Hand-over after the visit to the garden retailer

They want a planter that also serves as a compost bin, built up from pallet collars stacked on one another. Their customers are home gardeners who turn a heap by lifting off the top collar, setting it down alongside and shovelling into it. Any collar must therefore fit at any level. They expect to sell 20,000 complete bins a year.

What they need:

- The bin stands on a lawn or on a half pallet. The pallet is 800 x 600 mm, and the outer faces of the sides must line up with its edges. Fittings may overhang.
- It holds at least 300 litres and stands no more than 900 mm high, so that people can reach in with a fork.
- One person lifts off a collar, 7 kg at most.
- Each collar folds flat for carriage, to at most 1,500 mm long and 70 mm thick. No tools and no loose parts.
- A collar lowered by gloved hands finds its seat from 3 mm out of place. Once stacked, the levels line up within 3 mm at the corners.
- It may be filled to the brim with soaked soil, at 1,600 kg per cubic metre. Nothing may give way, and no side may bow more than 10 mm over a season.
- Air must get in at the sides and water must drain away below.
- It stays outdoors all year with damp soil against it. They hope for five years of use.
- The colour is wine red, with the grain showing.

The maker is a pallet collar works. Its planed timber comes up to 200 mm wide, and it has one riveting line, on a single shift, for the whole volume.

**Design reasoning**

## How hard wet soil pushes

The fill is the main load. At rest, soil pushes sideways with about half its vertical pressure. The middle of the lowest collar lies about 0.63 m down, so the pressure there is 0.5 × 1,600 × 9.81 × 0.63 ≈ 4.9 kPa. On a side about 760 mm long and 180 mm high that makes about 680 N, and on a short side about 500 N. The ground or the pallet carries most of the soil's weight, so the boards carry the collars above them and some friction from the soil.

## Four levels

Inside 21 mm boards the plan is 758 x 558 mm, so 300 litres needs 710 mm of height. With timber up to 200 mm wide, that means at least four levels. Three levels of 240 mm would need glued-up boards, and each collar would weigh about 6.5 × 240/180 ≈ 8.7 kg, well over the limit. Five lower levels would add four hinges to every bin. I take four collars of 180 mm, which gives 720 mm and 304 litres. Collars of 195 mm would stand about 930 mm high on a half pallet of 150 mm, past the 900 mm limit.

The boards are planed pine, 21 mm thick. Under 680 N spread over the 754 mm between hinge pins, the long board bows 5WL³/384EI ≈ 2.7 mm, with E at 10 GPa. A 12 mm board would bow about 16 mm at once. A 19 mm board would bow 3.7 mm, which creep in damp wood could treble to about 11 mm, past the 10 mm limit. A 25 mm board would make the folded collar 8 mm thicker, 71.7 mm, and miss the 70 mm limit.

## A ring that folds both ways

Rigid frames cannot meet the folded size, and boards slotted into corner posts are loose parts. Four boards with a hinge at each corner fold as a parallelogram: two corners close while the other two open out straight.

This settles where the pins go. With a pin at the outer corner, the inner faces of the boards would jam as that corner closes. I put each pin 2 mm inside the planes of the inner faces. When folded, those faces lie 4 to 5.7 mm apart, which leaves 1 mm or more between facing rivet heads of 1.5 mm each.

The collar folds 89.8° either way, until the knuckles touch the long board opposite. Folded, it is 754 + 554 + 7.4 ≈ 1,315 mm long.

## Leaves that the soil pushes against

A leaf on the inner face would hang the whole soil load on the rivet heads. I lay the leaf's strip on the outer face instead, so the board presses against it. A flange turns in past the end grain to the pin. Each end of a long board passes 340 N through the hinge into the short board, which is pulled lengthwise. Each collar is thus a closed hoop.

The leaf is 1.5 mm galvanised steel, DX51D. That pull tries to open the angle between strip and flange. A plain flange 165 mm high would see 340 N × 23.75 mm ÷ 61.9 mm³ ≈ 130 MPa at the bend, and soft coil may yield from about 140 MPa. Five ribs, 1.5 mm high, run round the bend to stiffen it. Where two flanges swing to face each other, the ribs still have at least 1.4 mm between them.

Each leaf has three curled knuckles, which mesh on a 4 mm pin in a 4.4 mm bore. The hinge passes on 340 N and 250 N at right angles, 420 N in all. Over five shear planes that is about 7 MPa in the pin.

## Tongues that square the stack

A ring that folds freely needs something to hold it square. Pegs in the board edges would be extra parts in holes that swell. I let each leaf run on below its board as a tongue, 36 mm wide and 34 mm long, so a collar has eight tongues and no added piece.

The tongue steps outward 2.5 mm and leans out by 5°. Its tip catches a collar 3.8 mm off centre. When seated, it has 1.8 mm of play to the leaf below. The lean also matters for the top rivet there, whose tail stands 1 mm proud: a straight tongue resting on the leaf would ride on it, while the leaning one clears it by about 0.4 mm. A pressed channel stiffens the step and gets shallower toward the tip, to keep the folded collar thin. Folded thickness is 2 × 31.0 + 1.7 = 63.7 mm.

Board edge lands on board edge, so the tongues carry no weight in the stack. The lowest ones press into the turf or hang outside the pallet.

## 128 rivets a bin

Screws driven from outside would hold only by their threads in softwood. Solid rivets need a heavy blow over a soft board. I choose 5 mm semi-tubular rivets, four to a leaf: only a thin hollow tail has to be rolled over, on the steel side, and an 11 mm head spreads the clamping force on the wood. Shared evenly, the worst shear is 340 N ÷ 4 = 85 N each.

The riveting line sets 640,000 leaves a year. Over 2,000 working hours that is one every 11 seconds, so I have all four rivets set together. Holes of 5.5 mm in board and leaf let them find their places. The two middle rivets stand nearer the corner than the outer two, so that the four do not load one line across the board.

## What each process asks

Boards are sawn to length from planed stock, drilled, pressure-treated for ground contact and dried. They are then stained wine red and varnished before any steel goes on, so the end grain is coated too. The hole pattern is mirrored end to end, and every hole centre is at least three rivet diameters from the edges.

At 320,000 of each hand, leaves justify a progressive die for outline, holes and knuckles, followed by a forming tool for the angle, ribs and step. That asks for one sheet thickness, a bend radius above it (1.8 mm), sloping ribs, and flat metal round each rivet.

Pins and rivets are cold headed from C10C wire and zinc plated 20 µm thick for damp soil. Timber, its pressure treatment, coil, wire and coatings are bought in; no finished component is.

## Order of assembly

Mesh a left and a right leaf, push the pin in from the top and spin its tail over. Put rivets through a long board from the inside, lay a hinge over the tails at each end and roll them. Do the same with the opposite board. Then rivet the two short boards to the free leaves, which closes the ring. Try the fold and pack the collars flat.

## Check against the brief

- **Pallet fit: met.** The boards measure 800 x 600 mm outside; the tongues stand 8 mm beyond them.
- **Volume and height: met on a lawn, open on a pallet.** 758 × 558 × 720 mm holds about 304 litres; the rim is 720 mm above turf or pallet, 754 mm if the bin stands on its tongues. A half pallet about 150 mm high lifts it to 4 × 180 + 150 = 870 mm. Soaked boards can add about 21 mm, so the retailer must say whether the pallet is under 159 mm high.
- **Lifting: met as made, missed once soaked.** About 6.5 kg, or 64 N, with 9.7 litres of pine at some 520 kg/m³. Wood soaked from 18 to 30 % moisture adds about 0.5 kg, which brings a collar to 7 kg, and near 50 % it would reach about 7.9 kg. A treated collar has to be weighed wet, and a way found to take about 0.9 kg out of it. Five collars of 144 mm, with shorter leaves, would come to about 6.3 kg each at 50 %, but leave 9 seconds to rivet a leaf.
- **Folded size: met.** 1,315 x 63.7 mm, with no loose parts.
- **Any collar at any level: met.** All four are identical.
- **Finding its seat: to be tested.** The tongues catch a square collar 3.8 mm off, but skew and play in the hinges and rivet holes can use up the 0.8 mm in hand.
- **Levels in line: to be tested at each seam, missed from bottom to top.** The tongues allow 1.8 mm, but play in the hinges and rivet holes can add to that. Three seams can add up to 5.4 mm, past 3 mm, so the tongues need a shallower step and more lean.
- **Strength under soaked soil: to be tested.** The long board sees only 680 × 754 ÷ 8 ÷ 13,230 mm³ ≈ 4.8 MPa, but the leaf's bend, taken as plain sheet, sees about 130 MPa, with little in hand.
- **Bow over a season: to be tested.** It is 2.7 mm on filling, but damp pine creeps and could treble that: 3 × 2.7 ≈ 8.1 mm, within the 10 mm limit. The creep is a guess and must be tried on soaked pine.
- **Drainage: met; air: not shown.** There is no floor. The seams are closed, so air enters only at the corners, through gaps about 15 mm high and 10 mm wide at each seam. That has to be tried on a heap; if it is too little, the boards need vent holes.
- **Colour: to be tested.** Treated pine is often greenish, so the red stain has to be tried on it.
- **Riveting on one line: to be tested** at 11 seconds a leaf. That leaves no time for stoppages, or for spinning 320,000 pin tails a year, which needs its own station.
- **Five years outdoors: to be tested.** Untreated spruce would rot against wet soil in some years, and it soaks up little preservative. The boards are therefore pine, pressure-treated for ground contact once sawn and drilled. The preservative's effect on the zinc still has to be checked. So does damp soil's: 20 µm allows a loss of 4 µm a year, which may call for thicker zinc, and the leaves' coating has yet to be set.

Three other weak spots stay open. Soaking from 18 to 30 % moisture can swell the wood by about 4 mm between the outer rivets, while the round holes give 1 mm, so rivets may loosen. The leaf's outer holes must become upright slots, which aren't in the model yet. On paving the bin stands on its tongues, with a 34 mm gap under the boards where soil can escape. I have to ask the retailer whether paving counts; if so, the gap needs a sill. The tongues are only guides: if the push on one side alone went through their tips on a hard floor, they could bend, which is still to be worked out and tested.

The model that follows still has collars that pass 7 kg when soaked. I will not release it until that and the open points above are settled.

design.py (build123d, millimetres) builds the pieces and their assembly, and ends with product, the parts list, where each made piece names the folder of its shop programs. Its other words: bodies: what moves as one, the first standing still; joins: how the copies of a body hold; joints: a tree, each at 0 in the pose drawn; stops: copies that meet at the end of a range; loops: pins that close a linkage; order: each copy with the way it comes from, and how far; show: about six seconds of the product at work; set: formed after fitting; digs: goes into the ground; yearly: how many are made in a year; spec: the ratings, loads, sizes and flows of such a product.

FILE: design.py
"""Planter of four stacked, folding pallet collars."""

from math import asin, copysign, cos, degrees, radians, sin, tan

from build123d import *


# Collar: its outer faces mate with the 800 x 600 half pallet
LENGTH, WIDTH = 800, 600
TIERS = 4
BOARD_H, BOARD_T, BOARD_EASE = 180, 21, 1.5

# Semi-tubular rivet with a low domed head
RIVET_D, LEAF_HOLE, BOARD_HOLE = 5, 5.5, 5.5  # room for four rivets to find their holes at once
HEAD_D, HEAD_H, HEAD_RIM, HEAD_ROUND, HEAD_ROOT = 11, 1.5, 0.7, 0.4, 0.2
HOLLOW_D = 3.5  # it ends at the leaf's underside, so that the solid shank takes the shear
HEAD_GAP = 1  # between facing heads when the collar is folded
ROLL_D = 1.5 * RIVET_D  # the tail, rolled over on the leaf

# Hinge pin: it is pushed through the curled knuckles, and its tail is spun over to a second head
PIN_D, PIN_PLAY, PIN_FLOAT = 4, 0.4, 1
PIN_HEAD_D, PIN_HEAD_H, PIN_ROUND, PIN_ROOT = 6, 1.3, 0.5, 0.2

# Hinge leaf: x runs from the pin along the board, -y outward, z up from the board's lower edge
SHEET, BEND_R = 1.5, 1.8
LEAF_W, LEAF_BOTTOM, LEAF_CORNER = 45, 5, 5
GUSSET = 11  # over this width the flange slopes down from LEAF_BOTTOM to the tongue's root
RIVETS = [(37, 16), (23, 66), (23, 101), (37, 151)]  # x, z; each on a flat 12 across, for the setting tool
KNUCKLES, KNUCKLE_PITCH, KNUCKLE_GAP = 6, 27.5, 0.8
CURL = 290  # degrees round the pin
NOTCH = 4.5  # the flange stops this short of the pin, beside the other leaf's knuckles
RIB_H, RIB_R = 1.5, 6.5  # RIB_R is the radius of a rib's hollow side
RIB_Z = [35, 65, 87.5, 110, 140]  # clear of the rivets' flats, and of the tongue from the collar above
RIB_SHORT, RIB_LONG = 12, 38  # where the ribs end on the strip
RIB_FADE = 7  # degrees at which they run into the flange, for draft
BOW_H, BOW_R, BOW_X, BOW_SAG = 1.1, 5, (9, 36), 5  # the two curved ribs
TONGUE_L, TONGUE_X, TONGUE_CORNER, TONGUE_ROOT = 34, 9, 10, 5
STEP, STEP_TOP, STEP_R = 2.5, 3, 6  # the tongue clears the leaf of the collar below
SPLAY = 5  # degrees: the tongue leads the collar in on that leaf's top edge, and stays clear of its rivet
CHANNEL_X, CHANNEL_W, CHANNEL_H = 23, 10, 2
CHANNEL_SPLAY = 3.5  # it gets shallower toward the tip, so that a folded collar stays thin
CHANNEL_TOP = 7  # it stiffens the step, and ends below the lowest rivet's flat
SLOPE = 30  # of the step and the channel's walls
BLEND_R = 3  # where ribs and channel meet the sheet
FORM_MARGIN = 15  # the pressed form runs on past the leaf's outline

# The pins stand just inside the rivet heads, so that a collar folds flat
INNER = HEAD_H + HEAD_GAP / 2
OUTER = INNER + BOARD_T
LONG_SPAN, SHORT_SPAN = LENGTH - 2 * OUTER, WIDTH - 2 * OUTER
BORE_R = (PIN_D + PIN_PLAY) / 2
FLANGE = BORE_R + SHEET  # its face toward the end grain
BOARD_END = FLANGE + BEND_R
LEAF_TOP = LEAF_BOTTOM + KNUCKLES * KNUCKLE_PITCH
KNUCKLE_L = (LEAF_TOP - LEAF_BOTTOM - (KNUCKLES - 1) * KNUCKLE_GAP) / KNUCKLES
PIN_L = LEAF_TOP - LEAF_BOTTOM + PIN_FLOAT  # between its heads
GRIP = BOARD_T + SHEET
RUN = 1 / tan(radians(SLOPE))  # of a slope, for each millimetre that it rises
FORM_LOW, FORM_HIGH, FORM_FAR = -TONGUE_L - FORM_MARGIN, LEAF_TOP + FORM_MARGIN, LEAF_W + FORM_MARGIN
RIGHT, LEFT = 0, 1  # hands, seen from outside a corner; the left leaf has the top knuckle


def board_holes(span):
    """Rivet places (x, z) of a board between two pins."""
    return [(end * (span / 2 - x), z) for end in (-1, 1) for x, z in RIVETS]


def make_board(span):
    with BuildPart() as board:
        with BuildSketch(Plane.YZ):
            RectangleRounded(BOARD_T, BOARD_H, BOARD_EASE, align=(Align.CENTER, Align.MIN))
        extrude(amount=span / 2 - BOARD_END, both=True)
        with Locations(Plane.XZ), Locations(*board_holes(span)):
            Hole(BOARD_HOLE / 2)
    return board.part


def make_long_board():
    return make_board(LONG_SPAN)


def make_short_board():
    return make_board(SHORT_SPAN)


# The leaf is the sheet between two forms: its hollow face has skin = 0, its outer face skin = SHEET.


def rib_form(end, skin):
    """A rib that starts on the strip, runs round the bend and fades into the flange."""
    centre = RIB_R - RIB_H - OUTER
    with BuildPart() as rib:
        with BuildLine() as path:
            Line((end, -OUTER), (BOARD_END, -OUTER))
            turn = JernArc((BOARD_END, -OUTER), (-1, 0), BEND_R, -90 - RIB_FADE)
            PolarLine(turn @ 1, BOARD_T, 90 - RIB_FADE)
        with BuildSketch(Plane.YZ.offset(end)):
            with Locations((centre, 0)):
                Circle(RIB_R + skin)
            split(bisect_by=Plane.YZ.offset(BEND_R / 2 - OUTER), keep=Keep.BOTTOM)
        sweep(path=path.line)
        with Locations((end, centre)):
            Sphere(RIB_R + skin)
    return rib.part


def bow_form(start, end, skin):
    """A curved rib, from a short rib to the tip of a long one."""
    with BuildPart() as bow:
        with BuildLine(Plane.XZ.offset(OUTER + BOW_H - BOW_R)) as path:
            SagittaArc((BOW_X[0], start), (BOW_X[1], end), copysign(BOW_SAG, end - start))
        with BuildSketch(path.line ^ 0):
            Circle(BOW_R + skin)
        sweep(path=path.line)
    return bow.part


def tongue_line(skin, splay):
    """Points (y, z) along one face: the top of the step, its foot, and the far end of the tongue."""
    mitre, lean = skin / cos(radians(SLOPE - splay) / 2), radians(SLOPE + splay) / 2
    y, z = -OUTER - STEP - mitre * cos(lean), STEP_TOP - STEP * RUN + mitre * sin(lean)
    return (-OUTER - skin, STEP_TOP + skin * tan(radians(SLOPE / 2))), (y, z), (y - (z - FORM_LOW) * tan(radians(splay)), FORM_LOW)


def channel_form(skin):
    """The channel that runs up the tongue, through the step, and dives into the strip."""
    crest, back = CHANNEL_W / 2 + skin * tan(radians(SLOPE / 2)), SHEET
    root = crest + (CHANNEL_H + skin + back) * RUN
    top, foot, end = tongue_line(0, CHANNEL_SPLAY)
    with BuildPart() as channel:
        with BuildLine(Plane.YZ.offset(CHANNEL_X)) as path:
            FilletPolyline(end, foot, top, (-OUTER, CHANNEL_TOP), (FORM_MARGIN - OUTER, CHANNEL_TOP + FORM_MARGIN * RUN), radius=STEP_R)
        with BuildSketch(Plane.XY.offset(FORM_LOW)) as section:
            with Locations((CHANNEL_X, end[0])):
                Polygon((-root, back), (-crest, -CHANNEL_H - skin), (crest, -CHANNEL_H - skin), (root, back), align=None)
            fillet(section.vertices().group_by(Axis.Y)[0], BLEND_R + skin)
        sweep(path=path.line)
    return channel.part


def leaf_form(skin):
    """Strip, flange and tongue with their ribs: all that lies behind one face of the leaf."""
    flange, (top, foot, end) = FLANGE - skin, tongue_line(skin, SPLAY)
    ribs = [Pos(0, 0, z) * rib_form(RIB_SHORT if n % 2 else RIB_LONG, skin) for n, z in enumerate(RIB_Z)]
    bows = [bow_form(RIB_Z[1], RIB_Z[0], skin), bow_form(RIB_Z[-2], RIB_Z[-1], skin)]
    channel = channel_form(skin)
    with BuildPart() as form:
        with BuildSketch(Plane.YZ.offset(flange)) as side:
            Polygon((FORM_FAR, FORM_LOW), (FORM_FAR, FORM_HIGH), (top[0], FORM_HIGH), top, foot, end, align=None)
            fillet(side.vertices().sort_by_distance(top)[0], STEP_R - skin)
            fillet(side.vertices().sort_by_distance(foot)[0], STEP_R + skin)
        extrude(amount=FORM_FAR - flange)
        fillet(form.edges().group_by(Axis.X)[0].filter_by(lambda edge: edge.center().Y < 0), BEND_R + skin)
        add(ribs + bows)
        fillet(form.edges(Select.NEW), BLEND_R - skin)
        add(channel)
        fillet(form.edges(Select.NEW).filter_by(lambda edge: edge.center().Z > -TONGUE_L), BLEND_R - skin)
    return form.part


def knuckle_places(hand):
    """Lower edge of each knuckle of a leaf."""
    return [LEAF_BOTTOM + n * (KNUCKLE_L + KNUCKLE_GAP) for n in range(hand, KNUCKLES, 2)]


def make_leaf(hand):
    outer, hollow = leaf_form(SHEET), leaf_form(0)
    with BuildPart() as leaf:
        # Outline and rivet holes, cut out of the pressed sheet
        with BuildSketch(Plane.XZ.offset(NOTCH)) as outline:
            Polygon((0, 0), (TONGUE_X, 0), (TONGUE_X, -TONGUE_L), (LEAF_W, -TONGUE_L), (LEAF_W, LEAF_TOP), (0, LEAF_TOP), align=None)
            fillet(outline.vertices().group_by(Axis.Y)[0], TONGUE_CORNER)
            fillet(outline.vertices().sort_by_distance((TONGUE_X, 0))[0], TONGUE_ROOT)
            fillet(outline.vertices().sort_by_distance((LEAF_W, LEAF_TOP))[0], LEAF_CORNER)
            with Locations(*RIVETS):
                Circle(LEAF_HOLE / 2, mode=Mode.SUBTRACT)
        extrude(amount=OUTER + FORM_MARGIN)
        add(outer, mode=Mode.INTERSECT)
        add(hollow, mode=Mode.SUBTRACT)

        # Sloping lower edge of the flange
        with BuildSketch(Plane.YZ):
            Polygon((-NOTCH - GUSSET, 0), (-NOTCH, 0), (-NOTCH, LEAF_BOTTOM), align=None)
        extrude(amount=BOARD_END, mode=Mode.SUBTRACT)

        # Knuckles
        with BuildSketch(*[Plane.XY.offset(z) for z in knuckle_places(hand)]):
            with BuildLine():
                curl = CenterArc((0, 0), BORE_R + SHEET / 2, 0, CURL)
                PolarLine(curl @ 0, NOTCH, -90)
            trace(line_width=SHEET)
        extrude(amount=KNUCKLE_L)

        if hand == LEFT:
            mirror(about=Plane.YZ, mode=Mode.REPLACE)
    return leaf.part


def make_right_leaf():
    return make_leaf(RIGHT)


def make_left_leaf():
    return make_leaf(LEFT)


def make_hinge_pin():
    """As set: the head is above z = 0, the spun tail below z = -PIN_L."""
    with BuildPart() as pin:
        with BuildSketch(Plane.XZ) as section:
            Rectangle(PIN_D / 2, PIN_L, align=(Align.MIN, Align.MAX))
            with Locations((0, 0), (0, -PIN_L - PIN_HEAD_H)):
                Rectangle(PIN_HEAD_D / 2, PIN_HEAD_H, align=Align.MIN)
            _, roots, rims = section.vertices().group_by(Axis.X)
            fillet(roots, PIN_ROOT)
            fillet(rims, PIN_ROUND)
        revolve(axis=Axis.Z)
    return pin.part


def make_rivet():
    """As set: the head bears on the wood at z = 0, the tail is rolled over on the leaf at z = GRIP."""
    r, hollow = RIVET_D / 2, HOLLOW_D / 2
    wall, crown, rim = r - hollow, (0, -HEAD_H), (HEAD_D / 2, -HEAD_RIM)
    with BuildPart() as rivet:
        with BuildSketch(Plane.XZ) as section:
            with BuildLine():
                TangentArc(crown, rim, tangent=(1, 0))
                Polyline(rim, (HEAD_D / 2, 0), (r, 0), (r, GRIP), (hollow, GRIP), (hollow, BOARD_T), (0, BOARD_T), crown)
            make_face()
            fillet(section.vertices().sort_by_distance(rim)[0], HEAD_ROUND)
            fillet(section.vertices().sort_by_distance((r, 0))[0], HEAD_ROOT)
            with BuildLine():
                TangentArc((r - wall / 2, GRIP), ((ROLL_D - wall) / 2, GRIP), tangent=(0, 1))
            trace(line_width=wall)
        revolve(axis=Axis.Z)
    return rivet.part


# A wall is a board with two leaves, eight rivets and the pin at its right end; its origin is midway between the pins.
# Walls count front, right, back, left, from the lowest collar up.
# That collar's tongues go into the turf until its boards lie on it; on paving it stands on their tips, which are at z = 0.
SIDES = ["front", "right", "back", "left"]
SPANS = [LONG_SPAN, SHORT_SPAN] * 2
WALLS = [(Pos(0, 0, TONGUE_L + tier * BOARD_H) * Rot(0, 0, 90 * side) * Pos(0, -SPANS[side - 1] / 2, 0), SPANS[side])
         for tier in range(TIERS) for side in range(4)]

if __name__ == "__main__":
    long_board, short_board = make_long_board(), make_short_board()
    right_leaf, left_leaf, pin, rivet = make_right_leaf(), make_left_leaf(), make_hinge_pin(), make_rivet()
    assembly = Compound(children=[
        *[wall * Pos(0, -INNER - BOARD_T / 2, 0) * long_board for wall, span in WALLS[0::2]],  # Long board
        *[wall * Pos(0, -INNER - BOARD_T / 2, 0) * short_board for wall, span in WALLS[1::2]],  # Short board
        *[wall * Pos(-span / 2, 0, 0) * right_leaf for wall, span in WALLS],  # Right leaf
        *[wall * Pos(span / 2, 0, 0) * left_leaf for wall, span in WALLS],  # Left leaf
        *[wall * Pos(span / 2, 0, LEAF_TOP + PIN_FLOAT / 2) * pin for wall, span in WALLS],  # Hinge pin
        *[wall * Pos(x, -INNER, z) * Rot(90, 0, 0) * rivet for wall, span in WALLS for x, z in board_holes(span)],  # Rivet
    ])

UP = [0, 0, 1]
LIFT = 100  # well clear of the tongues; a collar lifts right off and has no upper stop
FOLD = 90 - degrees(asin((FLANGE - INNER) / SHORT_SPAN))  # until the knuckles lie on the long board opposite
NEARLY_FLAT = 87
FILL = (680, 500)  # newtons of wet soil on the lowest long and short boards; it presses evenly on all four
STAIN = "#962634 paint"  # a wine-red stain under clear varnish, with the grain showing through
EVERY = range(len(WALLS))


def beside(w, n=1):
    """The wall n places further round the same collar."""
    return w - w % 4 + (w + n) % 4


def outward(w):
    return [[0, -1, 0], [1, 0, 0], [0, 1, 0], [-1, 0, 0]][w % 4]


def body(w):
    return f"{SIDES[w % 4]} {w // 4 + 1}"


def board(w):
    return f"{'Short' if w % 2 else 'Long'} board-{w // 2 + 1}"


def leaves(w):
    return [f"Right leaf-{w + 1}", f"Left leaf-{w + 1}"]


def rivets(w):
    return [f"Rivet-{2 * len(RIVETS) * w + n + 1}" for n in range(2 * len(RIVETS))]


def hinge(w):
    return f"hinge {w + 1}"


def pin_place(w):
    wall, span = WALLS[w]
    return list((wall * Pos(span / 2, 0, BOARD_H / 2)).position)


def collar_joints(tier):
    """A collar only lies on the one below, and folds once it is free of its neighbours."""
    front, right, back, left = range(4 * tier, 4 * tier + 4)
    free = {f"lift {n + 1}": LIFT for n in (tier, tier + 1) if 0 < n < TIERS}
    joints = [{"name": hinge(w), "type": "hinge", "on": body(on), "moves": body(moves), "at": pin_place(w), "axis": UP, "range": [-FOLD, FOLD],
               "after": free, "holds_by": "hand"}
              for w, on, moves in ((left, front, left), (front, front, right), (right, right, back))]
    if tier:
        joints.insert(0, {"name": f"lift {tier + 1}", "type": "slide", "on": body(front - 4), "moves": body(front), "at": pin_place(front), "axis": UP,
                          "range": [0, LIFT], "loose": True})
    return joints


def hinge_steps(w):
    """The two leaves are meshed, the pin is pushed in from the top, and its tail is spun over."""
    return {"group": hinge(w), "steps": [
        {"put": [leaves(w)[LEFT]]},
        {"put": [leaves(beside(w))[RIGHT]], "from": outward(beside(w)), "travel": 30},
        {"put": [f"Hinge pin-{w + 1}"], "from": UP, "travel": BOARD_H}]}


def riveting(w):
    # On the line the rivets go into the board first, and are rolled over once the leaf lies on their tails
    return {"put": rivets(w), "from": outward(beside(w, 2)), "travel": 30}


def hinged_board(w):
    """A long board with a hinge riveted to each end."""
    ends = (beside(w, -1), w)
    return [*map(hinge_steps, ends), {"put": [board(w)]}, *[{"put": ["@" + hinge(n)], "from": outward(w), "travel": 80} for n in ends], riveting(w)]


def collar_steps(tier):
    """Two short boards join the hinged ones into a ring, which is lowered onto the stack."""
    front, right, back, left = range(4 * tier, 4 * tier + 4)
    name = f"collar {tier + 1}"
    return [{"group": name, "steps": [
        *hinged_board(front),
        {"put": [board(right), board(left)], "from": outward(back), "travel": 60},
        {"group": body(back), "steps": hinged_board(back)},
        {"put": ["@" + body(back)], "from": outward(back), "travel": 60},
        riveting(right), riveting(left)]},
        {"put": ["@" + name], "from": UP, "travel": LIFT}]


product = {
    "name": "Pallet collar planter",
    "yearly": 20000,
    "pieces": {
        "Long board": {"folder": "long_board", "material": "pressure-treated pine", "finish": STAIN},
        "Short board": {"folder": "short_board", "material": "pressure-treated pine", "finish": STAIN},
        "Right leaf": {"folder": "right_leaf", "material": "galvanised steel DX51D", "finish": "zinc steel"},
        "Left leaf": {"folder": "left_leaf", "material": "galvanised steel DX51D", "finish": "zinc steel"},
        "Hinge pin": {"folder": "hinge_pin", "material": "cold-heading steel C10C", "finish": "zinc steel", "set": True},
        "Rivet": {"folder": "rivet", "material": "cold-heading steel C10C", "finish": "zinc steel", "set": True},
    },
    # A pin floats in its knuckles and belongs to neither leaf; here it moves with the left one
    "bodies": {body(w): [board(w), *leaves(w), f"Hinge pin-{w + 1}", *rivets(w)] for w in EVERY},
    # Each rivet's tail is rolled over on its leaf, and clamps the board under its head
    "joins": [[name, leaves(w)[n // len(RIVETS)], "stake"] for w in EVERY for n, name in enumerate(rivets(w))],
    "joints": [joint for tier in range(TIERS) for joint in collar_joints(tier)],
    "loops": [{"between": [body(w), body(beside(w))], "at": pin_place(w), "axis": UP} for w in EVERY[2::4]],
    "stops": [*[{"joint": f"lift {w // 4 + 1}", "at": 0, "between": [board(w), board(w - 4)]} for w in EVERY[4::4]],
              *[{"joint": hinge(beside(w, -1)), "at": end, "between": [board(w), leaf]} for w in EVERY[::4] for end, leaf in zip((FOLD, -FOLD), leaves(beside(w, 2)))]],
    "digs": [leaf for w in EVERY[:4] for leaf in leaves(w)],
    "spec": {"size": [None, None, TIERS * BOARD_H + TONGUE_L], "grams": 26000,
             "loads": [{"on": board(w), "newtons": FILL[w], "way": outward(w), "at": list((WALLS[w][0] * Pos(0, -INNER, BOARD_H / 2)).position)}
                       for w in EVERY[:2]]},
    "order": [step for tier in range(TIERS) for step in collar_steps(tier)],
    "show": [
        {"move": {f"lift {TIERS}": LIFT}, "seconds": 1},
        {"move": {hinge(EVERY[-1]): -NEARLY_FLAT}, "seconds": 2},
        {"move": {hinge(EVERY[-1]): 0}, "seconds": 2},
        {"move": {f"lift {TIERS}": 0}, "seconds": 1},
    ],
}
